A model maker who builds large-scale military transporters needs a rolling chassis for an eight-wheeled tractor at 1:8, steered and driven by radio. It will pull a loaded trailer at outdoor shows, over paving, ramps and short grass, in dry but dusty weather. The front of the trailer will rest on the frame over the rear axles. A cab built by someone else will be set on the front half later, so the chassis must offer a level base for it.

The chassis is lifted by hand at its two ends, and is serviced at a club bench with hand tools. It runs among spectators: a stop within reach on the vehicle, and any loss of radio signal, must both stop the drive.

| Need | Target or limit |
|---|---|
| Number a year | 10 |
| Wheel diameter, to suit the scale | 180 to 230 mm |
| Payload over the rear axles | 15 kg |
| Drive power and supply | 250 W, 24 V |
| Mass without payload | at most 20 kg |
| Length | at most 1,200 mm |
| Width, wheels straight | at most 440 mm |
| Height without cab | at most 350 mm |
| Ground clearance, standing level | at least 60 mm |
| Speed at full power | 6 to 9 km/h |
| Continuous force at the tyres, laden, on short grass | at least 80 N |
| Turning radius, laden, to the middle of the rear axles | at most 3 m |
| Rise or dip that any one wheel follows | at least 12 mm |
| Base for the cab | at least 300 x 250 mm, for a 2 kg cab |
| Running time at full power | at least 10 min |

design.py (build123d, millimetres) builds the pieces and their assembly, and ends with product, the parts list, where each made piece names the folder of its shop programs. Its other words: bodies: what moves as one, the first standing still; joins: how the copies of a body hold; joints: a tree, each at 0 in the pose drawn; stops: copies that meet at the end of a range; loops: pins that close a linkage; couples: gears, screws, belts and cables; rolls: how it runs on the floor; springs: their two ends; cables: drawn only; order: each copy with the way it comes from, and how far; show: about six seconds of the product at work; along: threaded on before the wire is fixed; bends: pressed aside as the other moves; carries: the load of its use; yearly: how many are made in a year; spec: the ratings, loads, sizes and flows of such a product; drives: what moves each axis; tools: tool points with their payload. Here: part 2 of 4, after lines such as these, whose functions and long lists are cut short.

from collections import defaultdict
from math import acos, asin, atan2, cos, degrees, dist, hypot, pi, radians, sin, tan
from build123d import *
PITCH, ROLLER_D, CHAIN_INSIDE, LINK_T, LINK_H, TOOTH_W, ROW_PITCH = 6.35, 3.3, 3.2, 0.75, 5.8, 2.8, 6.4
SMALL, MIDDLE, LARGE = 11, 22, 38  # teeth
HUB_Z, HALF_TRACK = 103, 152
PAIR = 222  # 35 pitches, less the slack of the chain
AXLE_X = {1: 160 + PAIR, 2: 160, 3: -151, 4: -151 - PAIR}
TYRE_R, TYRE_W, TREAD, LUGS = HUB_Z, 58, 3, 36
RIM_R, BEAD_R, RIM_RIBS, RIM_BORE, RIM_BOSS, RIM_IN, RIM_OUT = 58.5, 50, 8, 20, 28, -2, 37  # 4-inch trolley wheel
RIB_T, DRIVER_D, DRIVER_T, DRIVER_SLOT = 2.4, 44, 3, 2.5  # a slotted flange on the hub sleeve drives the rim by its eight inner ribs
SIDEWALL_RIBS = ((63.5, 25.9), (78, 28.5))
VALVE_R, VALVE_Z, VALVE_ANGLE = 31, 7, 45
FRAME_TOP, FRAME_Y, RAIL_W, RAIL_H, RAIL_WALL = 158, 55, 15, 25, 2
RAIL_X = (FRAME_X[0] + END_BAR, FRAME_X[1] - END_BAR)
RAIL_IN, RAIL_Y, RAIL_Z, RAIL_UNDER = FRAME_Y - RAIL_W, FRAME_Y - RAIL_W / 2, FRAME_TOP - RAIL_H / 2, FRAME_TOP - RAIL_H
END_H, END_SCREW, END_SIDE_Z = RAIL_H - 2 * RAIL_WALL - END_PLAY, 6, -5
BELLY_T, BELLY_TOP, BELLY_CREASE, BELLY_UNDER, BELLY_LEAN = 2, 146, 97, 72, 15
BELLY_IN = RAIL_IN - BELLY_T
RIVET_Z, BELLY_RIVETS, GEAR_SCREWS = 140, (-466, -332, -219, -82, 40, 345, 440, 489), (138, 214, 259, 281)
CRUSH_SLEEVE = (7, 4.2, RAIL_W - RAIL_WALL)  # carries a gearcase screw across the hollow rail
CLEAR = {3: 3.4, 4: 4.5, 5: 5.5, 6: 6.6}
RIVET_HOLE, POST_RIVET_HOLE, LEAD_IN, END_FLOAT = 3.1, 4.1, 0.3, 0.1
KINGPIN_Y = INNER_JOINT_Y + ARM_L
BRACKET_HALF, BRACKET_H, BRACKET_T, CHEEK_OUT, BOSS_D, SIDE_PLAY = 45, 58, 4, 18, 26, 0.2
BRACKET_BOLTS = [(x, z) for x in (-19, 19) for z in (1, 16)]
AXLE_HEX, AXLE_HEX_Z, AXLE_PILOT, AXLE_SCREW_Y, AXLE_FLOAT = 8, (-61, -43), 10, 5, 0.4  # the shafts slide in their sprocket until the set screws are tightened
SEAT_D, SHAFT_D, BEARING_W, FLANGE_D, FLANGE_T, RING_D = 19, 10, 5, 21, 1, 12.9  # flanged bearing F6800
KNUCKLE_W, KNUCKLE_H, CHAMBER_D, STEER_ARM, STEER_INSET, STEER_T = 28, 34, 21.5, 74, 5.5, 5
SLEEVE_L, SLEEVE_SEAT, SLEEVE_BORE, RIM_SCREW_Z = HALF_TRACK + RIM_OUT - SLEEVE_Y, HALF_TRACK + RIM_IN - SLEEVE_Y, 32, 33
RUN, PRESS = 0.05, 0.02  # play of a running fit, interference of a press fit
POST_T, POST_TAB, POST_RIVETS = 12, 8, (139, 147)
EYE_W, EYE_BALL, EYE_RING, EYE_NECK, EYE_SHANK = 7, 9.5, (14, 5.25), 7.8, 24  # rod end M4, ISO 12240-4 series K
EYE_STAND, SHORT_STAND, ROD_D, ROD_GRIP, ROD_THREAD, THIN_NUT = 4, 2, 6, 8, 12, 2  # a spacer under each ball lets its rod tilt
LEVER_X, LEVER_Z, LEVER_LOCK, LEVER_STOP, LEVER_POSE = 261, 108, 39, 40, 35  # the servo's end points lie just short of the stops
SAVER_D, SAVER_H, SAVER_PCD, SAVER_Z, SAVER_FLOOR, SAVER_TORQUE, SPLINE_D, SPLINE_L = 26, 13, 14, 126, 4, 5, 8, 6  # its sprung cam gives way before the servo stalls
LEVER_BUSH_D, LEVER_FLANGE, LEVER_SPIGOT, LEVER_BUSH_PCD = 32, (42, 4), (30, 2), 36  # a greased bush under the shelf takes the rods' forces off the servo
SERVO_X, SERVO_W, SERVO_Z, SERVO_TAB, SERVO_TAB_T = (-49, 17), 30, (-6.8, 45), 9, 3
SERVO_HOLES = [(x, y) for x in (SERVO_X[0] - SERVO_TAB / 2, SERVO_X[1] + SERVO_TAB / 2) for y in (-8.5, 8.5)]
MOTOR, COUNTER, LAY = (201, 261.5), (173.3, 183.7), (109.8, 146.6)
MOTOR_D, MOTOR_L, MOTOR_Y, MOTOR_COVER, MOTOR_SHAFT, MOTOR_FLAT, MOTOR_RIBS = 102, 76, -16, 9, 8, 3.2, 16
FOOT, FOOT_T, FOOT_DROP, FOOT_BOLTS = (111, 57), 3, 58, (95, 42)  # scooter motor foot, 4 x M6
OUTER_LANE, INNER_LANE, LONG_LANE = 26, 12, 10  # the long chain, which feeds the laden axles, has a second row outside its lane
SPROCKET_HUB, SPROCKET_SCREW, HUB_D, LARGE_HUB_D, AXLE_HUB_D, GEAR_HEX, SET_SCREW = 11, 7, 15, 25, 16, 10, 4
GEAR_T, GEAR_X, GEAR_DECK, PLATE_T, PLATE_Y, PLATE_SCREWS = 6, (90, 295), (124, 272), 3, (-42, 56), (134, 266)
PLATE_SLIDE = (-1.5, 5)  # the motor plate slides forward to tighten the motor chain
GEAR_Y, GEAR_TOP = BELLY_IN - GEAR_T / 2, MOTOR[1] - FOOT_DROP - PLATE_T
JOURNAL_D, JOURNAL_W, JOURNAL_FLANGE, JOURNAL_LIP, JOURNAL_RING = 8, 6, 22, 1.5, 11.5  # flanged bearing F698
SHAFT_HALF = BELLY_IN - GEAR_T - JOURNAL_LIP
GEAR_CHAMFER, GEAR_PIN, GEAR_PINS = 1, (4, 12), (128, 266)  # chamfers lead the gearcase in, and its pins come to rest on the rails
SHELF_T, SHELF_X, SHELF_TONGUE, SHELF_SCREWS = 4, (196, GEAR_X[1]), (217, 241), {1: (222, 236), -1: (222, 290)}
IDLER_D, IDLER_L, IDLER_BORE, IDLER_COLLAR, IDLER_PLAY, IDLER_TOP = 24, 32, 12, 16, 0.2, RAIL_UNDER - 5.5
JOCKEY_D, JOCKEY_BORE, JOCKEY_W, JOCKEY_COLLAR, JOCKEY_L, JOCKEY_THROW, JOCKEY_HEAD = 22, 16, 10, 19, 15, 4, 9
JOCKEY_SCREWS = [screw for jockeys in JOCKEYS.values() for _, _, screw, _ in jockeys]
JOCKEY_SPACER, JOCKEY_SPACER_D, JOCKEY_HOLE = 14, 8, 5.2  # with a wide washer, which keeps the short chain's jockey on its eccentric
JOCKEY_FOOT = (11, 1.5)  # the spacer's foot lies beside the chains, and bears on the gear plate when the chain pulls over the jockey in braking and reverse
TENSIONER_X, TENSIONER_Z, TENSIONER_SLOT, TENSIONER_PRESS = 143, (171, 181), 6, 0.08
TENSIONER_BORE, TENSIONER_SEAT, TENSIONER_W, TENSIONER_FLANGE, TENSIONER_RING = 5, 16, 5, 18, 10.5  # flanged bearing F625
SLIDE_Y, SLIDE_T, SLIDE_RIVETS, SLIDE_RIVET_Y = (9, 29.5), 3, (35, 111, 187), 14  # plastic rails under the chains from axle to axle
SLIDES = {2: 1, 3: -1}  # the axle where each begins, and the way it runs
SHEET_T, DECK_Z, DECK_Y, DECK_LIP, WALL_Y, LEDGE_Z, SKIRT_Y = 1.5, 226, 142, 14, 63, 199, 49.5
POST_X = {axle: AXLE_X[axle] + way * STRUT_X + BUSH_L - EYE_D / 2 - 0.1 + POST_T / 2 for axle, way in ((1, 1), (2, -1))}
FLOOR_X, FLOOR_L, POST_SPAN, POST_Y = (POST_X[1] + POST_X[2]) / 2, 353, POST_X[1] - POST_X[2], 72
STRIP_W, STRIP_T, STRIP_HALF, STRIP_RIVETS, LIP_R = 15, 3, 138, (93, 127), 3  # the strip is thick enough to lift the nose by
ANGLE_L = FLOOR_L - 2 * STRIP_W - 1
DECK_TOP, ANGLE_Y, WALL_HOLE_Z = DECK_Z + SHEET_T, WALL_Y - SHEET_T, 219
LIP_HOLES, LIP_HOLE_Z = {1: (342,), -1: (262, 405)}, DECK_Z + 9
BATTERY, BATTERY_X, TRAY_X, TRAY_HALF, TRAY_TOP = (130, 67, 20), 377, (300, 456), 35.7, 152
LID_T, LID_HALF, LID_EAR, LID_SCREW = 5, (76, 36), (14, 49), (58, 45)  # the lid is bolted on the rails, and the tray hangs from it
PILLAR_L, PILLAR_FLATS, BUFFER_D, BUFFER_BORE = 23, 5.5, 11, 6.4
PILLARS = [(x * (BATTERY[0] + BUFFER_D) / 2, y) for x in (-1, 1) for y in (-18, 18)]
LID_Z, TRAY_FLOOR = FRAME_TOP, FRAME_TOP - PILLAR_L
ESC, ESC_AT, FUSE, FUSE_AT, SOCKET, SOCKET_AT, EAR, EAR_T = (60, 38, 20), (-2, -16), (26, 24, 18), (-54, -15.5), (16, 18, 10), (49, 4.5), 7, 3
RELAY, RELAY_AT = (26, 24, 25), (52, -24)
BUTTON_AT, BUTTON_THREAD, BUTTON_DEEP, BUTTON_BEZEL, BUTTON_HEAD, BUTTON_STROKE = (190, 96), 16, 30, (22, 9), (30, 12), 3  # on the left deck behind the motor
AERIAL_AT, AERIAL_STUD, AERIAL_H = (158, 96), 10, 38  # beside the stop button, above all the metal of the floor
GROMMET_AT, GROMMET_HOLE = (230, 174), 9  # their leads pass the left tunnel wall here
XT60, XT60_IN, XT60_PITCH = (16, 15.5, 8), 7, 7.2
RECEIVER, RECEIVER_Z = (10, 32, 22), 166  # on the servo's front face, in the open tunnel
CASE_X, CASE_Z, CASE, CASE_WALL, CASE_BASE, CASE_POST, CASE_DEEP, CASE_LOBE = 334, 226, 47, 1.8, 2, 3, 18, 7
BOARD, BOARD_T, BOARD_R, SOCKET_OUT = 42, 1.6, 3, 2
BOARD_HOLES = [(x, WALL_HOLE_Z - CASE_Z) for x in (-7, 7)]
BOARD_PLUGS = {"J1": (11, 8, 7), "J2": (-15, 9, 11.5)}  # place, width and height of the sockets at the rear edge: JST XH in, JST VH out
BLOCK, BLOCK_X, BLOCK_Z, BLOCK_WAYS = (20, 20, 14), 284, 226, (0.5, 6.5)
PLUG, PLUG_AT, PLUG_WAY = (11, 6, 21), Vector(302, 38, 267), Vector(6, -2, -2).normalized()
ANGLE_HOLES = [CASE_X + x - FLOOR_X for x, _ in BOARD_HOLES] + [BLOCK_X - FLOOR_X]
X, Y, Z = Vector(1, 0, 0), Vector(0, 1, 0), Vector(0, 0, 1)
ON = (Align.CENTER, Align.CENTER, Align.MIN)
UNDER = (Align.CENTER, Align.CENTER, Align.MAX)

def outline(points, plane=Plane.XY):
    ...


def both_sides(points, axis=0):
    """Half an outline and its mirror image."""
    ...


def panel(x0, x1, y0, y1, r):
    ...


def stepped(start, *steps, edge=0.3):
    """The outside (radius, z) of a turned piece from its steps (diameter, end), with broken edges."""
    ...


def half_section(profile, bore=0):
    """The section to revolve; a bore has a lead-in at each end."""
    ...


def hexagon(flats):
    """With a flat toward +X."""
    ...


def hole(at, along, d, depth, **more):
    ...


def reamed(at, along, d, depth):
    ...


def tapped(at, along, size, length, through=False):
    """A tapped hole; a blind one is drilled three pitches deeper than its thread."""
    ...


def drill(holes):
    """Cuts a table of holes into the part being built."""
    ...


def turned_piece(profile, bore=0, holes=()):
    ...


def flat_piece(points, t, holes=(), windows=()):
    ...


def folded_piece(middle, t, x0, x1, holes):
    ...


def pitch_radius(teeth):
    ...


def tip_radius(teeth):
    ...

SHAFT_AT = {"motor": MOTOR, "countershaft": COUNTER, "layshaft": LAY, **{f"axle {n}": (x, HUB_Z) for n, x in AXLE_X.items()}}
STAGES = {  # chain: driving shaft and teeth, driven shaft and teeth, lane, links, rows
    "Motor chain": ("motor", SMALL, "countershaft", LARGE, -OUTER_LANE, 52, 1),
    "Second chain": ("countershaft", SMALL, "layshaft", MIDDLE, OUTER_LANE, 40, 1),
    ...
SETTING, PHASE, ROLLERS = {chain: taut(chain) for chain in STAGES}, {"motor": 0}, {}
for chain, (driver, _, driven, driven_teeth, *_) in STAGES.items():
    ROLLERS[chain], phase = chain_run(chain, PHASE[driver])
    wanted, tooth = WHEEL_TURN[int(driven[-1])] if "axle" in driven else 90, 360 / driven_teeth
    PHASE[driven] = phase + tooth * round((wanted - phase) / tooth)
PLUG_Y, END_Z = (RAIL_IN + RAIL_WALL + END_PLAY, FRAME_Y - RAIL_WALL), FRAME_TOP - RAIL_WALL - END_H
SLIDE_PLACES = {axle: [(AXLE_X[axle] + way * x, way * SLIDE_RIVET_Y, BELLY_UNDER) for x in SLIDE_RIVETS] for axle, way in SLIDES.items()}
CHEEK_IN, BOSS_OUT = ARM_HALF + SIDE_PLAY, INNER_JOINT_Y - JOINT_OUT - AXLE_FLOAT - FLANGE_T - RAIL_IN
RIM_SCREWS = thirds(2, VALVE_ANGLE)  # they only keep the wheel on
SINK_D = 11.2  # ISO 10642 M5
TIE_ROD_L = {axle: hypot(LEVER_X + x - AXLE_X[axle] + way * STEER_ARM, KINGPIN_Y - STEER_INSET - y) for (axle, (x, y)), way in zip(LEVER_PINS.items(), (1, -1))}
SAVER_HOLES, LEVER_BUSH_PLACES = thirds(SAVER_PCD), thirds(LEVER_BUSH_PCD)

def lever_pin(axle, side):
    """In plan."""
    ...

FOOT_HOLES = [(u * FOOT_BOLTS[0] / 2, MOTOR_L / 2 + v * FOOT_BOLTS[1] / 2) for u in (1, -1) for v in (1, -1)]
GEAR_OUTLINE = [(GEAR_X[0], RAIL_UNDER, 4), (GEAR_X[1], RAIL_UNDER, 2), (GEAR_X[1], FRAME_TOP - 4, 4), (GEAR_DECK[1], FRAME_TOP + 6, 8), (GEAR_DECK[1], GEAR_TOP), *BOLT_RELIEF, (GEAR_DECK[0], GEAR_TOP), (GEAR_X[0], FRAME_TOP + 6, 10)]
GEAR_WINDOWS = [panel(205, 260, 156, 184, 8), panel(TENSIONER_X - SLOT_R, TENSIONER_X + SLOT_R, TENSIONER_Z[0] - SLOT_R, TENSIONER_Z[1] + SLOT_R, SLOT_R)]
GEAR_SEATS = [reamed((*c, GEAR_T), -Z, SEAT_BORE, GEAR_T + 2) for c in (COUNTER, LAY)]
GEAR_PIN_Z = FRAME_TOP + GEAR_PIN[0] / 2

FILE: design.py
GEAR_HOLES = [*[tapped((x, RIVET_Z, GEAR_T), -Z, 4, GEAR_T + 2, through=True) for x in GEAR_SCREWS], *[hole((*p, GEAR_T), -Z, JOCKEY_HOLE, GEAR_T + 1) for p in JOCKEY_SCREWS],
              *[reamed((x, GEAR_PIN_Z, GEAR_T), -Z, GEAR_PIN[0] - PRESS, GEAR_T + 2) for x in GEAR_PINS],
              *[tapped((x, GEAR_TOP, GEAR_T / 2), -Y, 3, 9) for x in PLATE_SCREWS], *[tapped((x, RAIL_UNDER, GEAR_T / 2), Y, 3, 9) for x in sorted({*SHELF_SCREWS[1], *SHELF_SCREWS[-1]})]]
PLATE_OUTLINE = panel(*GEAR_DECK, *PLATE_Y, 3)
PLATE_SLOT = CLEAR[3] / 2
PLATE_WINDOWS = [panel(GEAR_DECK[0] + 5, MOTOR[0] + 22, -OUTER_LANE - 5.3, -OUTER_LANE + 6, 2),
                 *[panel(x - PLATE_SLIDE[1] - PLATE_SLOT, x - PLATE_SLIDE[0] + PLATE_SLOT, y - PLATE_SLOT, y + PLATE_SLOT, PLATE_SLOT) for x in PLATE_SCREWS for y in (GEAR_Y, -GEAR_Y)]]
PLATE_HOLES = [hole((MOTOR[0] + x, MOTOR_Y + y, PLATE_T), -Z, CLEAR[6], PLATE_T + 1) for x, y in FOOT_HOLES]
# The front chain passes the shelf's left edge on either side of a tongue; a key reaches the ball of the right rear rod through the large hole
SHELF_Y, SHELF_LANE = BELLY_IN - LEAD_IN, OUTER_LANE - 6
SHELF_OUTLINE = [(SHELF_X[0], -SHELF_Y, 3), (SHELF_X[1], -SHELF_Y, 2), (SHELF_X[1], SHELF_LANE, 3), (SHELF_TONGUE[1], SHELF_LANE, 2), (SHELF_TONGUE[1], SHELF_Y, 2),
                 (SHELF_TONGUE[0], SHELF_Y, 2), (SHELF_TONGUE[0], SHELF_LANE - 4, 2), (SHELF_X[0], SHELF_LANE - 4, 3)]
SHELF_HOLES = [*[hole((x, s * GEAR_Y, SHELF_T), -Z, 3.2, SHELF_T + 1) for s, row in SHELF_SCREWS.items() for x in row],
               *[tapped((LEVER_X + x, y, SHELF_T), -Z, 4, SHELF_T + 2, through=True) for x, y in SERVO_HOLES],
               *[hole(p + Vector(LEVER_X, 0, SHELF_T), -Z, 3.2, SHELF_T + 1) for p in LEVER_BUSH_PLACES],
               hole((LEVER_X, 0, SHELF_T), -Z, LEVER_SPIGOT[0], SHELF_T + 1), hole(lever_pin(2, -1) + Z * SHELF_T, -Z, 9, SHELF_T + 1)]
SHAFT_NECK = SHAFT_HALF - 1.5  # a round shoulder meets the bearing's inner ring alone
SHAFT_PROFILE = stepped(-SHAFT_HALF - JOURNAL_W, (JOURNAL_D, END_FLOAT - SHAFT_HALF), (GEAR_HEX - 0.2, -SHAFT_NECK), (GEAR_HEX + 2, SHAFT_NECK), (GEAR_HEX - 0.2, SHAFT_HALF - END_FLOAT), (JOURNAL_D, SHAFT_HALF + JOURNAL_W))
IDLER_PROFILE, IDLER_JOURNAL = stepped(0, (IDLER_D, IDLER_L), edge=0.5), (IDLER_BORE - IDLER_PLAY, IDLER_L + 2 * IDLER_PLAY)
IDLER_STUD_PROFILE, IDLER_AXLE_PROFILE = (stepped(0, IDLER_JOURNAL, (IDLER_COLLAR, end)) for end in (IDLER_L + 4, 2 * BELLY_IN))
IDLER_TAPS = [tapped((0, 0, 0), Z, 5, 10), tapped((0, 0, 2 * BELLY_IN), -Z, 5, 10)]
JOCKEY_PROFILE = stepped(0, (JOCKEY_D, JOCKEY_W - 2 * IDLER_PLAY))
JOCKEY_SPACER_PROFILE = stepped(0, JOCKEY_FOOT, (JOCKEY_SPACER_D, JOCKEY_SPACER), edge=0.2)
ECCENTRIC_PROFILE = stepped(0, (JOCKEY_BORE - IDLER_PLAY, JOCKEY_W), (JOCKEY_COLLAR, JOCKEY_L))
ECCENTRIC_HOLES = [tapped(X * JOCKEY_THROW, Z, 5, JOCKEY_L + 2, through=True),  # a tommy bar in its collar turns it
                   *[hole(way * (JOCKEY_COLLAR / 2) + Z * ((JOCKEY_W + JOCKEY_L) / 2), -way, 2.5, 4, blind=True) for way in (Y, -X, -Y)]]
TENSION_ROLLER_L = 2 * (TENSIONER_W - FLANGE_T - END_FLOAT)  # it lies between the bearings' flanges
TENSION_ROLLER_PROFILE, TENSION_ROLLER_BORE = stepped(0, (JOCKEY_D, TENSION_ROLLER_L)), TENSIONER_SEAT - TENSIONER_PRESS
SLIDE_OUTLINE = panel(0, PAIR, *SLIDE_Y, 2)
SLIDE_HOLES = [hole((x, SLIDE_RIVET_Y, SLIDE_T), -Z, RIVET_HOLE, SLIDE_T + 1) for x in SLIDE_RIVETS]


def make_gear_plate():
    with BuildPart() as plate:
        add(flat_piece(GEAR_OUTLINE, GEAR_T, GEAR_SEATS + GEAR_HOLES, GEAR_WINDOWS))
        for z, inward in ((0, 1), (GEAR_T, -1)):
            corner = [(RAIL_UNDER, z), (RAIL_UNDER + GEAR_CHAMFER, z), (RAIL_UNDER, z + inward * GEAR_CHAMFER)]
            extrude(outline(corner, Plane.YZ), GEAR_X[1], dir=X, mode=Mode.SUBTRACT)
    return plate.part


def make_motor_plate():
    return flat_piece(PLATE_OUTLINE, PLATE_T, PLATE_HOLES, PLATE_WINDOWS)


def make_servo_shelf():
    return flat_piece(SHELF_OUTLINE, SHELF_T, SHELF_HOLES)


def make_gear_shaft():
    """Bright hexagon bar with a journal at each end."""
    with BuildPart() as shaft:
        with BuildSketch():
            RegularPolygon(GEAR_HEX / 2, 6, major_radius=False)
        extrude(amount=SHAFT_HALF + JOURNAL_W, both=True)
        revolve(half_section(SHAFT_PROFILE), Axis.Z, mode=Mode.INTERSECT)
    return shaft.part


def make_idler():
    return turned_piece(IDLER_PROFILE, IDLER_BORE)


def make_idler_stud():
    return turned_piece(IDLER_STUD_PROFILE, holes=IDLER_TAPS[:1])


def make_idler_axle():
    return turned_piece(IDLER_AXLE_PROFILE, holes=IDLER_TAPS)


def make_jockey():
    return turned_piece(JOCKEY_PROFILE, JOCKEY_BORE)


def make_jockey_spacer():
    return turned_piece(JOCKEY_SPACER_PROFILE, JOCKEY_HOLE)


def make_eccentric():
    return turned_piece(ECCENTRIC_PROFILE, holes=ECCENTRIC_HOLES)


def make_tension_roller():
    return turned_piece(TENSION_ROLLER_PROFILE, TENSION_ROLLER_BORE)


def make_slide_rail():
    return flat_piece(SLIDE_OUTLINE, SLIDE_T, SLIDE_HOLES)


SEAT_R = ROLLER_D / 2 + 0.05


def tooth_gap(teeth):
    """The gap on +X between two teeth: a round seat for the roller and two straight flanks, drawn out past the tips."""
    flare, r = radians(14 + 180 / teeth), pitch_radius(teeth)
    apex, reach = r - SEAT_R / sin(flare), tip_radius(teeth) + 0.5
    return [(reach, (apex - reach) * tan(flare)), (reach, (reach - apex) * tan(flare)), (apex, 0, SEAT_R)]


AXLE_HUB = (AXLE_HUB_D, 2 * OUTER_LANE, AXLE_HEX, (OUTER_LANE - AXLE_SCREW_Y, OUTER_LANE + AXLE_SCREW_Y))
SPROCKETS = {  # teeth, the places of its discs, hub diameter, hub end, the flats of its broached bore, the places of its set screws
    "small": (SMALL, (0,), HUB_D, SPROCKET_HUB, GEAR_HEX + RUN, (SPROCKET_SCREW,)),
    "duplex": (SMALL, (0, ROW_PITCH), HUB_D, ROW_PITCH + SPROCKET_HUB, GEAR_HEX + RUN, (ROW_PITCH + SPROCKET_SCREW,)),
    "middle": (MIDDLE, (0,), HUB_D, SPROCKET_HUB, GEAR_HEX + RUN, (SPROCKET_SCREW,)),
    "large": (LARGE, (0,), LARGE_HUB_D, SPROCKET_HUB, GEAR_HEX + RUN, (SPROCKET_SCREW,)),
    "axle": (MIDDLE, (0,), *AXLE_HUB),
    "twin": (MIDDLE, (0, OUTER_LANE - INNER_LANE), *AXLE_HUB),
    "triple": (MIDDLE, (0, OUTER_LANE - LONG_LANE - ROW_PITCH, OUTER_LANE - LONG_LANE), *AXLE_HUB),
}


def sprocket_profile(kind):
    teeth, discs, hub, end, *_ = SPROCKETS[kind]
    steps = [step for z in discs for step in ((hub, z - TOOTH_W / 2), (2 * tip_radius(teeth), z + TOOTH_W / 2))]
    return stepped(-TOOTH_W / 2, *steps[1:], (hub, end))


def sprocket_bore(kind):
    """The hole that the broach follows."""
    return round(SPROCKETS[kind][4] - 0.12, 1)


def sprocket_pilots(kind):
    """At each end of an axle's hub a round bore centres the shaft."""
    _, _, _, end, flats, _ = SPROCKETS[kind]
    return [{**reamed(Z * z, way, SHAFT_D + PRESS, AXLE_PILOT), "blind": True} for z, way in ((end, -Z), (-TOOTH_W / 2, Z)) if flats == AXLE_HEX]


def sprocket_holes(kind):
    _, _, hub, _, flats, screws = SPROCKETS[kind]
    return [tapped((hub / 2, 0, z), -X, 3, (hub - flats) / 2 + 1.5, through=True) for z in screws]


def cut_teeth(teeth, discs):
    gap = outline(tooth_gap(teeth))
    with BuildSketch() as gaps:
        with PolarLocations(0, teeth):
            add(gap)
    for z in discs:
        extrude(gaps.sketch.moved(Pos(0, 0, z)), TOOTH_W, both=True, mode=Mode.SUBTRACT)


def make_sprocket(kind):
    with BuildPart() as sprocket:
        revolve(half_section(sprocket_profile(kind), sprocket_bore(kind)), Axis.Z)
        cut_teeth(*SPROCKETS[kind][:2])
        extrude(outline(hexagon(SPROCKETS[kind][4])), SPROCKETS[kind][3], both=True, mode=Mode.SUBTRACT)
        drill(sprocket_pilots(kind) + sprocket_holes(kind))
    return sprocket.part


def make_small_sprocket():
    return make_sprocket("small")


def make_duplex_sprocket():
    return make_sprocket("duplex")


def make_middle_sprocket():
    return make_sprocket("middle")


def make_large_sprocket():
    return make_sprocket("large")


def make_axle_sprocket():
    return make_sprocket("axle")


def make_twin_sprocket():
    return make_sprocket("twin")


def make_triple_sprocket():
    return make_sprocket("triple")


# ================================================================ cab floor
DECK_LINE = [(WALL_Y, DECK_Z + SHEET_T / 2), (DECK_Y - SHEET_T / 2, DECK_Z + SHEET_T / 2), (DECK_Y - SHEET_T / 2, DECK_Z + DECK_LIP)]
WALL_LINE = [(SKIRT_Y + SHEET_T / 2, FRAME_TOP), (SKIRT_Y + SHEET_T / 2, LEDGE_Z - SHEET_T / 2), (WALL_Y + SHEET_T / 2, LEDGE_Z - SHEET_T / 2), (WALL_Y + SHEET_T / 2, DECK_Z)]
STRIP_X, ANGLE_TOP = (FLOOR_L - STRIP_W) / 2, DECK_TOP + SHEET_T
STRIP_TABLE = [(STRIP_X, y, RIVET_HOLE) for y in STRIP_RIVETS] + [(POST_SPAN / 2, POST_Y, CLEAR[4])]
ANGLE_RIVET_Y, WALL_RIVETS = ANGLE_Y + 9, (-140, 140)
DECK_RIVETS = (-152, -32, 32, 152)
DECK_HOLES = [*[hole((s * x, y, DECK_TOP), -Z, d, SHEET_T + 1) for x, y, d in STRIP_TABLE for s in (1, -1)], *[hole((x, ANGLE_RIVET_Y, DECK_TOP), -Z, RIVET_HOLE, SHEET_T + 1) for x in DECK_RIVETS]]
FITTING_HOLES = [(x, RIVET_HOLE) for x in WALL_RIVETS] + [(x, CLEAR[3]) for x in ANGLE_HOLES]  # on the right wing those for case and block stay empty
WALL_HOLES = [hole((x, WALL_Y, WALL_HOLE_Z), Y, d, SHEET_T + 1) for x, d in FITTING_HOLES] + [hole((GROMMET_AT[0] - FLOOR_X, SKIRT_Y, GROMMET_AT[1]), Y, GROMMET_HOLE, SHEET_T + 1)]
CORNER_HOLES = [*[hole((x, ANGLE_Y, WALL_HOLE_Z), Y, d, SHEET_T + 1) for x, d in FITTING_HOLES], *[hole((x, ANGLE_RIVET_Y, ANGLE_TOP), -Z, RIVET_HOLE, SHEET_T + 1) for x in DECK_RIVETS]]
REAR_ANGLE_HOLES, STRIP_HOLES = ([hole((STRIP_X - x, s * y, t), -Z, d, t + 1) for x, y, d in STRIP_TABLE for s in (1, -1)] for t in (SHEET_T, STRIP_T))
STRIP_OUTLINE = panel(-STRIP_W / 2, STRIP_W / 2, -STRIP_HALF, STRIP_HALF, 2)


def deck_holes(side):
    holes = DECK_HOLES + [hole((side * (x - FLOOR_X), DECK_Y, LIP_HOLE_Z), -Y, RIVET_HOLE, SHEET_T + 1) for x in LIP_HOLES[side]]
    return holes + [hole((x - FLOOR_X, y, DECK_TOP), -Z, d + 0.2, SHEET_T + 1) for (x, y), d in ((BUTTON_AT, BUTTON_THREAD), (AERIAL_AT, 6)) if side == 1]


def make_deck(side=-1):
    with BuildPart() as deck:
        add(folded_piece(DECK_LINE, SHEET_T, -FLOOR_L / 2, FLOOR_L / 2, deck_holes(side)))
        fillet(deck.edges().filter_by(Axis.Y).group_by(Axis.Z)[-1], LIP_R)
    return deck.part


def make_left_deck():
    return make_deck(1)


def make_tunnel_wall():
    return folded_piece(WALL_LINE, SHEET_T, -FLOOR_L / 2, FLOOR_L / 2, WALL_HOLES)


def angle_section(u, v, du, dv):
    """Stock angle 15 x 15 x 1.5 with its corner at (u, v) and its legs running along du and dv."""
    return [(u + du * a, v + dv * b) for a, b in ((0, 0), (STRIP_W, 0), (STRIP_W, SHEET_T), (SHEET_T, SHEET_T), (SHEET_T, STRIP_W), (0, STRIP_W))]


def make_corner_angle():
    with BuildPart() as angle:
        extrude(outline(angle_section(ANGLE_Y, ANGLE_TOP, 1, -1), Plane.YZ), ANGLE_L / 2, both=True)
        drill(CORNER_HOLES)
    return angle.part


def make_rear_angle():
    with BuildPart() as angle:
        extrude(outline(angle_section(-STRIP_W / 2, 0, 1, 1), Plane.XZ), STRIP_HALF, both=True)
        drill(REAR_ANGLE_HOLES)
    return angle.part


def make_front_strip():
    return flat_piece(STRIP_OUTLINE, STRIP_T, STRIP_HOLES)


# ================================================================ regulator and battery box
TRAY_LINE = both_sides([(SHEET_T / 2 - TRAY_HALF, TRAY_TOP), (SHEET_T / 2 - TRAY_HALF, TRAY_FLOOR - SHEET_T / 2)])
TRAY_HOLES = [hole((BATTERY_X + x, y, TRAY_FLOOR - SHEET_T), Z, CLEAR[3], SHEET_T + 1) for x, y in PILLARS]
ESC_EARS = [(ESC_AT[0] + s * (ESC[0] + EAR) / 2, ESC_AT[1] - s * 12) for s in (1, -1)]
FUSE_EARS = [(FUSE_AT[0], FUSE_AT[1] + s * (FUSE[1] + EAR) / 2) for s in (1, -1)]
SOCKET_EARS = [(SOCKET_AT[0], SOCKET_AT[1] + s * (SOCKET[1] + EAR) / 2) for s in (1, -1)]
RELAY_EARS = [(RELAY_AT[0] + (RELAY[0] + EAR) / 2, RELAY_AT[1] - 7)]
LID_EARS, LID_SCREWS = ESC_EARS + FUSE_EARS + SOCKET_EARS + RELAY_EARS, [(u * LID_SCREW[0], v * LID_SCREW[1]) for u in (1, -1) for v in (1, -1)]
EAR_X = (LID_SCREW[0] - LID_EAR[0] / 2, LID_SCREW[0] + LID_EAR[0] / 2)
LID_OUTLINE = both_sides(both_sides([(*LID_HALF, 4), (EAR_X[1], LID_HALF[1], 2), (EAR_X[1], LID_EAR[1], 3), (EAR_X[0], LID_EAR[1], 3), (EAR_X[0], LID_HALF[1], 2)]), 1)
LID_HOLES = [*[hole((x, y, LID_T), -Z, CLEAR[3], LID_T + 1) for x, y in PILLARS + LID_SCREWS], *[tapped((x, y, LID_T), -Z, 3, LID_T + 2, through=True) for x, y in LID_EARS]]


def make_battery_tray():
    return folded_piece(TRAY_LINE, SHEET_T, *TRAY_X, TRAY_HOLES)


def make_battery_lid():
    return flat_piece(LID_OUTLINE, LID_T, LID_HOLES)


def make_regulator_board():
    return flat_piece(panel(-BOARD / 2, BOARD / 2, -BOARD / 2, BOARD / 2, BOARD_R), BOARD_T, [hole((x, y, 0), Z, 3.2, BOARD_T) for x, y in BOARD_HOLES])


def case_sketch():
    with BuildSketch() as sketch:
        RectangleRounded(CASE, CASE, 6)
        with Locations((CASE / 2 - 6, CASE / 2 - 2), (5 - CASE / 2, CASE / 2 - 5), (5 - CASE / 2, 5 - CASE / 2), (-5, 5 - CASE / 2), (CASE / 2 - 12, 5 - CASE / 2), (CASE / 2 - 5, 7 - CASE / 2)):
            Circle(CASE_LOBE)
    return sketch.sketch


def make_case_base():
    with BuildPart() as base:
        extrude(case_sketch(), CASE_BASE)
        with BuildSketch():
            with Locations(*BOARD_HOLES):
                Circle(3.5)
            with GridLocations(BOARD - 5, BOARD - 5, 2, 2):
                Circle(2)
        extrude(amount=CASE_BASE + CASE_POST)
        drill([hole((x, y, 0), Z, CLEAR[3], CASE_BASE + CASE_POST) for x, y in BOARD_HOLES])
    return base.part


def make_case_cover():
    with BuildPart() as cover:
        extrude(case_sketch(), CASE_DEEP + CASE_WALL)
        with BuildSketch():
            RectangleRounded(CASE - 2 * CASE_WALL, CASE - 2 * CASE_WALL, BOARD_R)
        extrude(amount=CASE_DEEP, mode=Mode.SUBTRACT)
        with BuildSketch(Plane.XY.offset(CASE_POST + BOARD_T)):
            with Locations(*BOARD_HOLES):
                Circle(3.4)
        extrude(amount=CASE_DEEP - CASE_POST - BOARD_T)
        with BuildSketch(Plane.XY.offset(CASE_DEEP)):  # vents
            with Locations((0, 11)), GridLocations(5, 1, 6, 1):
                SlotOverall(7, 2.2, rotation=90)
        extrude(amount=CASE_WALL, mode=Mode.SUBTRACT)
        for y, width, height in BOARD_PLUGS.values():
            with Locations((-CASE / 2, y, 0)):
                Box(8, width + 1, CASE_POST + BOARD_T + height, align=ON, mode=Mode.SUBTRACT)
        drill([hole((x, y, CASE_POST), Z, CLEAR[3], CASE_DEEP) for x, y in BOARD_HOLES])
    return cover.part


# ================================================================ bought: wheel
def carcass_sketch(inset):
    """The tyre's section under its tread, or a line so far inside it."""
    crown, half = TYRE_R - TREAD - inset, TYRE_W / 2 - inset
    side = [(BEAD_R + inset / 8, half - 5.5), (RIM_R + 1, half - 4.5), (70, half, 25), (crown - 10, half - 0.5, 14 - inset), (crown - 2, half - 12 + inset / 2, 14 - inset), (crown, 3, 20)]
    return outline(both_sides(side, 1), Plane.XZ)


def make_tyre():
    half, step = TYRE_W / 2, 360 / LUGS
    crown = [(TYRE_R - 5, 0.8), (TYRE_R, 0.8), (TYRE_R - 0.4, 6.5), (TYRE_R - 1.3, 11.5), (TYRE_R - 6, 11.5)]
    shoulder = [(TYRE_R - 6.5, 13.5), (TYRE_R - 1.9, 13.5), (TYRE_R - 4.5, 21.5, 12), (TYRE_R - 12, half - 1, 12), (82, half + 0.2), (82, half - 2.5), (91, half - 6.5)]
    rib = [(TYRE_R - 8, 20), (TYRE_R - 7.6, 22.3), (TYRE_R - 13, half - 1.9), (82, half + 0.2), (82, half - 2.5), (91, half - 6.5)]
    with BuildPart() as tyre:
        revolve(carcass_sketch(0), Axis.Z)
        blocks = []
        for side in (1, -1):
            for section, start, arc in ((crown, 0.5, 0.66), (shoulder, 0, 0.56), (rib, 0.69, 0.18)):
                block = revolve(outline([(p[0], side * p[1], *p[2:]) for p in section], Plane.XZ), Axis.Z, arc * step, mode=Mode.PRIVATE)
                blocks += [block.rotate(Axis.Z, (k + start + side / 4) * step) for k in range(LUGS)]
        add(blocks)
        for r, z in SIDEWALL_RIBS:
            with Locations((0, 0, z), (0, 0, -z)):
                Torus(r, 1)
        revolve(carcass_sketch(4), Axis.Z, mode=Mode.SUBTRACT)
        Cylinder(BEAD_R + 1, TYRE_W - 19, mode=Mode.SUBTRACT)
    return tyre.part


def make_inner_tube():
    with BuildPart() as tube:
        revolve(carcass_sketch(4.1), Axis.Z)
        revolve(carcass_sketch(5.3).moved(Pos(0.6, 0, 0)), Axis.Z, mode=Mode.SUBTRACT)
    return tube.part

def make_rim():
    bead = TYRE_W / 2 - 5.5
    barrel = [(BEAD_R, bead), (RIM_R, bead + 0.9), (RIM_R, bead + 4, 1.5), (BEAD_R, bead + 4.5, 5), (45, bead - 4, 4), (44, 2, 2), (RIM_BOSS / 2 - 1, 2)]
    with BuildPart() as rim:
        revolve(outline(both_sides(barrel, 1), Plane.XZ), Axis.Z)
        revolve(half_section([(RIM_BOSS / 2, RIM_IN), (RIM_BOSS / 2, RIM_OUT, 1.5), (RIM_BORE / 2 + 1, RIM_OUT)]), Axis.Z)
        inside = [(RIM_BOSS / 2, RIM_IN), (RIM_BOSS / 2, RIM_IN - DRIVER_T), (DRIVER_D / 2 + 2, RIM_IN - DRIVER_T)]
        rib = extrude(outline([(12, RIM_IN), *inside, (45.5, -16), (45.5, 17), (12, 25)], Plane.XZ), RIB_T / 2, both=True, mode=Mode.PRIVATE)
        add([rib.rotate(Axis.Z, (k + 0.5) * 360 / RIM_RIBS) for k in range(RIM_RIBS)])
        with Locations((0, 0, RIM_SCREW_Z)), PolarLocations(RIM_BOSS / 2, len(RIM_SCREWS), VALVE_ANGLE):
            Box(3, 6, 6, align=(Align.MAX, Align.CENTER, Align.CENTER))
        valve = Vector(cos(radians(VALVE_ANGLE)), sin(radians(VALVE_ANGLE)))
        drill([hole((0, 0, RIM_IN), Z, RIM_BORE, RIM_OUT - RIM_IN), *[hole(Z * RIM_SCREW_Z + way * 5, way, CLEAR[3], RIM_BOSS / 2) for way in RIM_SCREWS], hole(valve * 40 + Z * VALVE_Z, valve, 6, 12)])
    return rim.part


def make_valve():
    with BuildPart() as valve:
        revolve(half_section(stepped(-3.5, (7, 4), (6, 8), (7.6, 19), edge=0.5)), Axis.Z)
        with Locations(Plane.YZ):
            Cylinder(3, BEAD_R + 0.4 - VALVE_R, align=ON)
    return valve.part


# ================================================================ bought: motor, chains, servo, bearings, ball ends
def make_motor_shell():
    """Along +Z from the front face, with the foot toward -Y."""
    with BuildPart() as shell:
        with BuildSketch(Plane.XY.offset(MOTOR_L / 2)):
            Circle(MOTOR_D / 2)
        extrude(amount=MOTOR_L / 2 - MOTOR_COVER, both=True)
        saddle = both_sides([(FOOT[0] / 2, -FOOT_DROP), (FOOT[0] / 2, FOOT_T - FOOT_DROP), (40, FOOT_T - FOOT_DROP, 2), (30, -36)])
        extrude(outline(saddle, Plane.XY.offset(MOTOR_L / 2)), FOOT[1] / 2, both=True)
        for x, z in FOOT_HOLES:
            with Locations(Plane((x, FOOT_T - FOOT_DROP, z), z_dir=Y)):
                Cylinder(5, 4, align=ON)
        drill([hole((0, 0, 0), Z, 76, MOTOR_L), *[hole((x, -FOOT_DROP, z), Y, 6, FOOT_T + 4) for x, z in FOOT_HOLES]])
    return shell.part


def make_motor_cover():
    """Its outer face looks toward -Z."""
    r = MOTOR_D / 2
    section = [(MOTOR_SHAFT / 2 + 0.1, -5), (15, -5, 1.5), (16.5, 2.5), (r - 7, 3.5), (r - 6, 0), (r, 0, 2.5), (r, MOTOR_COVER), (r - 12, MOTOR_COVER), (r - 12, 6), (MOTOR_SHAFT / 2 + 0.1, 6)]
    with BuildPart() as cover:
        revolve(outline(section, Plane.XZ), Axis.Z)
        rib = extrude(outline([(15, -2.5), (r - 6.5, 1.2), (r - 6.5, 5), (15, 5)], Plane.XZ), 1, both=True, mode=Mode.PRIVATE)
        add([rib.rotate(Axis.Z, 45 + k * 360 / MOTOR_RIBS) for k in range(MOTOR_RIBS)])
        with Locations((0, 0, 0.5)), PolarLocations(r - 9, 4, 45):
            Cylinder(5, 5, align=ON)
        with Locations((0, 0, 0.5)), PolarLocations(r - 9, 4, 45):  # heads of the through screws
            Cylinder(3.4, 2, align=UNDER)
        with Locations((0, 0, -1.5)), PolarLocations(r - 9, 4, 45):
            Box(4, 1, 2, mode=Mode.SUBTRACT)
            Box(1, 4, 2, mode=Mode.SUBTRACT)
    return cover.part


def make_motor_rotor():
    lane = -OUTER_LANE - MOTOR_Y
    with BuildPart() as rotor:
        revolve(half_section(stepped(lane - 11, (6, lane - TOOTH_W / 2), (MOTOR_SHAFT, 6.2), (14, 16), (74, 52), (24, MOTOR_L - 6.2), (MOTOR_SHAFT, MOTOR_L + 4.5))), Axis.Z)
        with Locations((MOTOR_FLAT, 0, lane + TOOTH_W / 2)):
            Box(2, MOTOR_SHAFT, TOOTH_W, align=(Align.MIN, Align.CENTER, Align.MAX), mode=Mode.SUBTRACT)
    return rotor.part


def make_motor_sprocket():
    with BuildPart() as sprocket:
        with BuildSketch():
            Circle(tip_radius(SMALL))
            Circle(MOTOR_SHAFT / 2, mode=Mode.SUBTRACT)
            with Locations((MOTOR_FLAT + 1, 0)):
                Rectangle(2, MOTOR_SHAFT)
        extrude(amount=TOOTH_W / 2, both=True)
        cut_teeth(SMALL, (0,))
    return sprocket.part


def make_chain(name):
    """In the XY plane, about the centre of its driving sprocket."""
    rollers = [p - Vector(SHAFT_AT[STAGES[name][0]]) for p in ROLLERS[name]]
    links = list(zip(rollers, rollers[1:] + rollers[:1]))
    rims = []
    for side in (1, -1):  # the side plates of all links as one waisted band
        across = [Z.cross(b - a).normalized() * side for a, b in links]
        waists = [(a + b) / 2 + n * (LINK_H / 3) for (a, b), n in zip(links, across)]
        rims.append(Wire([Edge.make_three_point_arc(waists[k - 1], p + (across[k - 1] + across[k]).normalized() * (LINK_H / 2), waists[k]) for k, p in enumerate(rollers)]))
    inner, outer = sorted(rims, key=lambda rim: rim.length)
    band, rows = Face(outer, [inner]), [k * ROW_PITCH for k in range(STAGES[name][6])]
    faces = [-CHAIN_INSIDE / 2 - 2 * LINK_T, *[z + s * CHAIN_INSIDE / 2 for z in rows for s in (-1, 1)], rows[-1] + CHAIN_INSIDE / 2 + 2 * LINK_T]
    with BuildPart() as chain:
        for low, high in zip(faces[::2], faces[1::2]):
            extrude(band.moved(Pos(0, 0, low)), high - low, dir=Z)
        with Locations(*[p + Z * (rows[-1] / 2) for p in rollers]):
            Cylinder(ROLLER_D / 2, rows[-1] + CHAIN_INSIDE + LINK_T)
    return chain.part


def make_servo():
    with BuildPart() as servo:
        extrude(outline(panel(*SERVO_X, -SERVO_W / 2, SERVO_W / 2, 2), Plane.XY.offset(SERVO_Z[0])), SERVO_Z[1] - SERVO_Z[0], dir=Z)
        extrude(outline(panel(SERVO_X[0] - SERVO_TAB, SERVO_X[1] + SERVO_TAB, 1 - SERVO_W / 2, SERVO_W / 2 - 1, 2)), SERVO_TAB_T, dir=Z)
        drill([hole((0, 0, SERVO_Z[0]), Z, SPLINE_D + 0.1, 12), *[hole((x, y, 0), Z, 4.3, SERVO_TAB_T) for x, y in SERVO_HOLES]])
    return servo.part


def make_servo_shaft():
    """Its spline is drawn plain"""
    return turned_piece(stepped(0, (SPLINE_D, SPLINE_L + 11)), holes=[hole((0, 0, 0), Z, 4, 9)])


def make_servo_saver():
    """Output flange, ring spring and splined cam are drawn as one"""
    holes = [hole((0, 0, 0), Z, 8, SAVER_FLOOR), hole((0, 0, 0), Z, 4.2, SAVER_H), hole(Z * SAVER_H, -Z, SPLINE_D, SPLINE_L), *[hole(p, Z, 3, 6) for p in SAVER_HOLES]]
    return turned_piece(stepped(0, (SAVER_D - 2, 3), (SAVER_D, SAVER_H - 3), (SAVER_D - 6, SAVER_H)), holes=holes)


def make_inner_ring(bore, ring, width):
    return turned_piece([(ring / 2, 0), (ring / 2, width)], bore)


def make_outer_ring(ring, width, flange, lip, seat=SEAT_D):
    """The flange lies at z = 0."""
    return turned_piece([(flange / 2, 0), (flange / 2, lip), (seat / 2, lip), (seat / 2, width - 0.3), (seat / 2 - 0.3, width)], ring + 0.1)


def make_ball_end():
    with BuildPart() as end:
        Cylinder(EYE_RING[0] / 2, EYE_RING[1])
        revolve(half_section([(2.5, 5.5), (EYE_NECK / 2, 10), (EYE_NECK / 2, EYE_SHANK)]).rotate(Axis.Y, 90), Axis.X)
        Sphere(EYE_BALL / 2 + 0.03, mode=Mode.SUBTRACT)
        drill([hole(X * EYE_SHANK, -X, 4, ROD_GRIP + 3)])
    return end.part


def make_ball():
    with BuildPart() as ball:
        Sphere(EYE_BALL / 2)
        Box(2 * EYE_BALL, 2 * EYE_BALL, EYE_W, mode=Mode.INTERSECT)
        Hole(2.02)
    return ball.part


# ================================================================ bought: electrics
def eared_box(size, at, ears):
    with BuildPart() as box:
        Box(*size, align=ON)
        fillet(box.edges().filter_by(Axis.Z), 1.5)
        for x, y in ears:
            with Locations((x - at[0], y - at[1])):
                Box(EAR + 0.2, EAR + 0.2, EAR_T, align=ON)
        drill([hole((x - at[0], y - at[1], 0), Z, 3.2, EAR_T) for x, y in ears])
    return box.part


def make_controller():
    with BuildPart() as controller:
        add(eared_box(ESC, ESC_AT, ESC_EARS))
        with Locations((0, 0, ESC[2])), GridLocations(1, 5, 1, 6):  # cooling fins
            Box(ESC[0] - 12, 3, 6, align=UNDER, mode=Mode.SUBTRACT)
    return controller.part


def make_fuse_holder():
    return eared_box(FUSE, FUSE_AT, FUSE_EARS)


def make_relay():
    return eared_box(RELAY, RELAY_AT, RELAY_EARS)


def make_stop_button():
    """Its bezel stands on z = 0."""
    return turned_piece(stepped(-BUTTON_DEEP, (BUTTON_THREAD - 2, -14), (BUTTON_THREAD, 0), BUTTON_BEZEL), holes=[hole(Z * BUTTON_BEZEL[1], -Z, 12.1, 8 + BUTTON_STROKE)])


def make_stop_button_head():
    (d, h), under = BUTTON_HEAD, BUTTON_BEZEL[1] + BUTTON_STROKE
    return turned_piece([(6, BUTTON_BEZEL[1] - 8), (6, under), (d / 2, under), (d / 2, under + h - 3, 4), (d / 6, under + h)])


def make_aerial():
    return turned_piece(stepped(-AERIAL_STUD, (6, 0), (10, 6), (3.5, AERIAL_H)))


def make_grommet():
    return turned_piece(stepped(-1.5, (GROMMET_HOLE + 2, 0), (GROMMET_HOLE, SHEET_T), (GROMMET_HOLE + 2, SHEET_T + 1.5)), GROMMET_HOLE - 3)


def xt60_sketch(inset):
    """Across X; two cut corners key the poles."""
    y, z = XT60[1] / 2 - inset, XT60[2] / 2 - inset
    return outline(both_sides([(-y, z), (y - 2.5, z), (y, z - 2)], 1), Plane.YZ)


def make_battery_socket():
    with BuildPart() as socket:
        add(eared_box(SOCKET, SOCKET_AT, SOCKET_EARS))
        extrude(xt60_sketch(0.8).moved(Pos(SOCKET[0] / 2, 0, SOCKET[2] / 2)), XT60_IN, dir=-X, mode=Mode.SUBTRACT)
    return socket.part


def make_battery_plug():
    with BuildPart() as plug:
        extrude(xt60_sketch(0.8 - PRESS), XT60_IN, dir=-X)
        extrude(xt60_sketch(0), XT60[0] - XT60_IN, dir=X)
    return plug.part


def rounded_block(size, r):
    with BuildPart() as block:
        Box(*size, align=ON)
        fillet(block.edges().filter_by(Axis.Z), r)
    return block.part


def make_battery():
    with BuildPart() as battery:
        Box(*BATTERY, align=ON)
        fillet(battery.edges().filter_by(Axis.X), 2)
    return battery.part


def make_battery_foam():
    return rounded_block((BATTERY[0] - 10, BATTERY[1] - 10, PILLAR_L - BATTERY[2]), 3)


def make_pillar():
    return flat_piece(hexagon(PILLAR_FLATS), PILLAR_L, [hole((0, 0, 0), Z, 3, PILLAR_L)])


def make_buffer():
    return plain_sleeve(BUFFER_D, BUFFER_BORE, PILLAR_L - 0.5)


def plain_sleeve(outside, bore, length):
    return turned_piece([(outside / 2, 0), (outside / 2, length)], bore)


def make_crush_sleeve():
    return plain_sleeve(*CRUSH_SLEEVE)


def make_ball_spacer():
    return plain_sleeve(*CRUSH_SLEEVE[:2], EYE_STAND)


def make_short_spacer():
    return plain_sleeve(*CRUSH_SLEEVE[:2], SHORT_STAND)


def make_receiver():
    return rounded_block(RECEIVER, 2)


def make_motor_plug():
    return rounded_block(PLUG, 2.5)


def make_connector_block():
    with BuildPart() as block:
        Box(BLOCK[0], BLOCK[1], 4, align=ON)
        with GridLocations(BLOCK[0] / 2 + 0.5, 1, 2, 1):
            with Locations((0, 3.5)):
                Box(BLOCK[0] / 2 - 0.5, BLOCK[1] - 7, BLOCK[2], align=ON)
        fillet(block.edges().filter_by(Axis.Z), 1.5)
        drill([hole((0, WALL_HOLE_Z - BLOCK_Z, 0), Z, 3.2, 4), *[hole((s * (BLOCK[0] + 1) / 4, y, BLOCK[2]), -Z, 3.5, 3) for s in (1, -1) for y in BLOCK_WAYS]])
    return block.part


# ================================================================ bought: fasteners
# Every screw in a tapped hole is set with medium thread-locker
HEADS = {"ISO7380": {3: (5.7, 1.65, 2), 4: (7.6, 2.2, 2.5), 5: (9.5, 2.75, 3)}, "ISO4762": {3: (5.5, 3, 2.5), 4: (7, 4, 3), 5: (8.5, 5, 4), 6: (10, 6, 5)}, "ISO10642": {5: (SINK_D, 3.1, 3)}}
NUTS = {"ISO10511": {3: (5.5, 2.4, 4), 4: (7, 3.2, 5), 5: (8, 4.7, 6.2), 6: (10, 5.2, 7)}, "ISO4035": {4: (7, THIN_NUT, THIN_NUT), 16: (24, 8, 8)}}
WASHERS = {"ISO7089 M3": (3.2, 7, 0.5), "ISO7089 M5": (5.3, 10, 1), "ISO7089 M6": (6.4, 12, 1.6), "ISO7093 M5": (5.3, 15, 1.2), "ISO7093 M6": (6.4, 18, 1.6)}


def make_fastener(name):
    kind, size = name.split()
    d, length = [float(v) for v in (size.lstrip("M") + "x0").split("x")[:2]]
    r = d / 2
    with BuildPart() as part:
        if kind in HEADS:
            head, high, key = HEADS[kind][d]
            top = {"ISO7380": [(r, 0), (head / 2, 0), (head / 2, 0.15 * high), (0.42 * head, 0.55 * high), (0.24 * head, high)],
                   "ISO4762": [(r, 0), (head / 2, 0), (head / 2, 0.9 * high), (0.45 * head, high)], "ISO10642": [(r, -high), (head / 2, 0)]}[kind]
            revolve(half_section([(r - 0.11 * d, -length), (r, 0.12 * d - length), *top]), Axis.Z)
            with BuildSketch(Plane.XY.offset(top[-1][1])):
                RegularPolygon(key / 2, 6, major_radius=False)
            extrude(amount=-0.55 * high, mode=Mode.SUBTRACT)
        elif kind in NUTS:
            flats, body, high = NUTS[kind][d]
            with BuildSketch():
                RegularPolygon(flats / 2, 6, major_radius=False)
            extrude(amount=body)
            Cylinder(0.47 * flats, high, align=ON)
            Hole(r)
        elif name in WASHERS:
            bore, outside, thick = WASHERS[name]
            Cylinder(outside / 2, thick, align=ON)
            Hole(bore / 2)
        elif kind == "ISO8752":  # a spring pin, drawn closed up and without its slit
            revolve(half_section(stepped(0, (d + 2 * PRESS, length))), Axis.Z)
            Hole(0.6 * r)
        elif kind == "RIVET":  # those in the rails are blind rivets; all are drawn solid
            head = [(0.87 * d, 0), (0.65 * d, 0.4 * d), (0.2 * d, 0.6 * d)]
            revolve(half_section([*[(a, -length - b) for a, b in reversed(head)], (r, -length), (r, 0), *head]), Axis.Z)
        elif kind == "ISO4026":
            revolve(half_section([(r - 0.11 * d, -length), (r, 0.12 * d - length), (r, 0)]), Axis.Z)
            extrude(outline(hexagon(r)), 0.52 * d, dir=-Z, mode=Mode.SUBTRACT)
        else:
            start = -length if kind == "ROD" else 0
            revolve(half_section(stepped(start, (d, start + length), edge=d / 10)), Axis.Z)
    return part.part


# ================================================================ layout: every copy's place, body and step
PLACES, BODIES = defaultdict(list), defaultdict(list, frame=[])
JOINS, JOINTS, LOOPS, COUPLES, STOPS, SPRINGS, BENDS, WHEELS, ORDER = [], [], [], [], [], [], [], [], []
FASTENERS = {}
KINDS = {"ISO7380": "Button screw", "ISO4762": "Cap screw", "ISO10642": "Sunk screw", "ISO10511": "Locknut", "ISO4035": "Thin nut", "ISO7089": "Washer",
         "ISO7093": "Wide washer", "ISO2338": "Dowel", "ISO8734": "Joint pin", "ISO8752": "Spring pin", "RIVET": "Rivet", "ROD": "Threaded rod", "ISO4026": "Set screw"}
SIDES = {1: "left", -1: "right"}


def aim(origin, z_dir, x_dir=None):
    return Plane(Vector(origin), x_dir=x_dir, z_dir=Vector(z_dir)).location


def copy(piece, place, body="frame"):
    PLACES[piece].append(place)
    BODIES[body].append(f"{piece}-{len(PLACES[piece])}")
    return BODIES[body][-1]


def fastener(name, at, up, body="frame", across=None):
    kind, size = name.split()
    FASTENERS[f"{KINDS[kind]} {size}"] = name
    return copy(f"{KINDS[kind]} {size}", aim(at, up, across), body)


def put(steps, names, way=None, travel=30):
    steps.append({"put": [names] if isinstance(names, str) else list(names), **({} if way is None else {"from": tuple(way), "travel": travel})})


def group(steps, name, inner, way, travel):
    steps.append({"group": name, "steps": inner})
    put(steps, "@" + name, way, travel)


def fasten(steps, name, points, up, body="frame"):
    """Screws, nuts or rivets that come in from the side of their heads."""
    length = float(name.partition("x")[2] or 8)
    names = [fastener(name, p, up, body) for p in points]
    put(steps, names, up, length + 1)
    return names


def pin(steps, size, centre, way, pressed_in, body):
    """A pin centred on a point, pressed in from the side of way."""
    length = float(size.split("x")[1])
    name = fastener(size, centre - way * (length / 2), way, body)
    JOINS.append([name, pressed_in, "press"])
    put(steps, name, way, length + 2)
    return name


def set_screws(steps, kind, place, shaft_flats, body):
    """In the hub of a sprocket, down on the shaft's flat."""
    points = [(place * Pos(shaft_flats / 2 + SET_SCREW, 0, z)).position for z in SPROCKETS[kind][5]]
    put(steps, [fastener(f"ISO4026 M3x{SET_SCREW}", p, Plane(place).x_dir, body) for p in points], Plane(place).x_dir, 10)


def hinge(name, on, at, axis, kind="hinge", **more):
    JOINTS.append({"name": name, "type": kind, "on": on, "moves": name, "at": tuple(at), "axis": tuple(axis), **more})


def loop(a, b, at, axis, **more):
    LOOPS.append({"between": [a, b], "at": tuple(at), "axis": tuple(axis), **more})


def bearing(steps, kind, face, inward, housing, fixed, turning):
    """A flanged bearing, pressed in until its flange, whose outer side is at face, meets the housing."""
    rings = copy(f"{kind} bearing outer", aim(face, inward), fixed), copy(f"{kind} bearing inner", aim(face, inward), turning)
    JOINS.append([rings[0], housing, "press"])
    put(steps, rings, -inward, 30)
    return rings[1]


def spoke(shaft):
    return Vector(cos(radians(PHASE[shaft])), 0, sin(radians(PHASE[shaft])))


def upward(way):
    return way if way.Z > 0 else -way


def shaft_point(shaft, y):
    return Vector(SHAFT_AT[shaft][0], y, SHAFT_AT[shaft][1])


def steer_angle(axle, side):
    """Where the tie rod holds the knuckle."""
    way = 1 if axle == 2 else -1
    to_pin, arm = lever_pin(axle, side) - Vector(AXLE_X[axle], side * KINGPIN_Y), hypot(STEER_ARM, STEER_INSET)
    opening = acos((arm**2 + to_pin.length**2 - TIE_ROD_L[axle] ** 2) / (2 * arm * to_pin.length))
    return (degrees(atan2(to_pin.Y, to_pin.X) + side * way * opening - atan2(-side * STEER_INSET, way * STEER_ARM)) + 180) % 360 - 180


def lay_frame():
    put(ORDER, copy("Rear belly", Pos()))
    put(ORDER, copy("Left rail", Pos(0, RAIL_Y, RAIL_Z)), Y)
    put(ORDER, copy("Right rail", Pos(0, -RAIL_Y, RAIL_Z)), -Y)
    for x, way in zip(RAIL_X, (-1, 1)):
        put(ORDER, copy("End member", aim((x, 0, END_Z), Z, X * way)), X * way)
        fasten(ORDER, "ISO7380 M3x8", [(x - way * END_SCREW, s * RAIL_Y, FRAME_TOP) for s in SIDES], Z)
        for s in SIDES:
            fasten(ORDER, "ISO7380 M3x8", [(x - way * END_SCREW, s * FRAME_Y, RAIL_Z + END_SIDE_Z)], Y * s)
    put(ORDER, copy("Front belly", Pos()), -Z)
    for s in SIDES:
        fasten(ORDER, f"RIVET 3x{BELLY_T + RAIL_WALL}", [(x, s * BELLY_IN, RIVET_Z) for x in BELLY_RIVETS], Y * -s)
    for axle, x in POST_X.items():
        for s in SIDES:
            put(ORDER, copy("Post", aim((x - s * POST_T / 2, 0, 0), X * s, Y * s)), Y * s)
            fasten(ORDER, f"RIVET 4x{POST_TAB + RAIL_WALL}", [(x, s * (FRAME_Y + POST_TAB), z) for z in POST_RIVETS], Y * s)


def lay_slide_rail(axle, way, travel):
    put(ORDER, copy("Slide rail", aim((AXLE_X[axle], 0, BELLY_UNDER + BELLY_T), Z, X * SLIDES[axle])), way, travel)
    fasten(ORDER, f"RIVET 3x{BELLY_T + SLIDE_T}", SLIDE_PLACES[axle], -Z)


def lay_bracket(axle, side):
    out, x = Y * side, AXLE_X[axle]
    on_axle = lambda y: Vector(x, side * y, HUB_Z)
    bracket = copy("Bracket", aim(on_axle(RAIL_IN), Z, X * side))
    put(ORDER, bracket, out)
    fasten(ORDER, "ISO7380 M4x12", [on_axle(RAIL_IN + BRACKET_T) + Vector(u, 0, v) for u, v in BRACKET_BOLTS], out)
    fasten(ORDER, "ISO10511 M4", [on_axle(BELLY_IN) + Vector(u, 0, v) for u, v in BRACKET_BOLTS], -out)
    bearing(ORDER, "Axle", on_axle(RAIL_IN + BOSS_OUT + FLANGE_T), -out, bracket, "frame", f"axle {axle}")
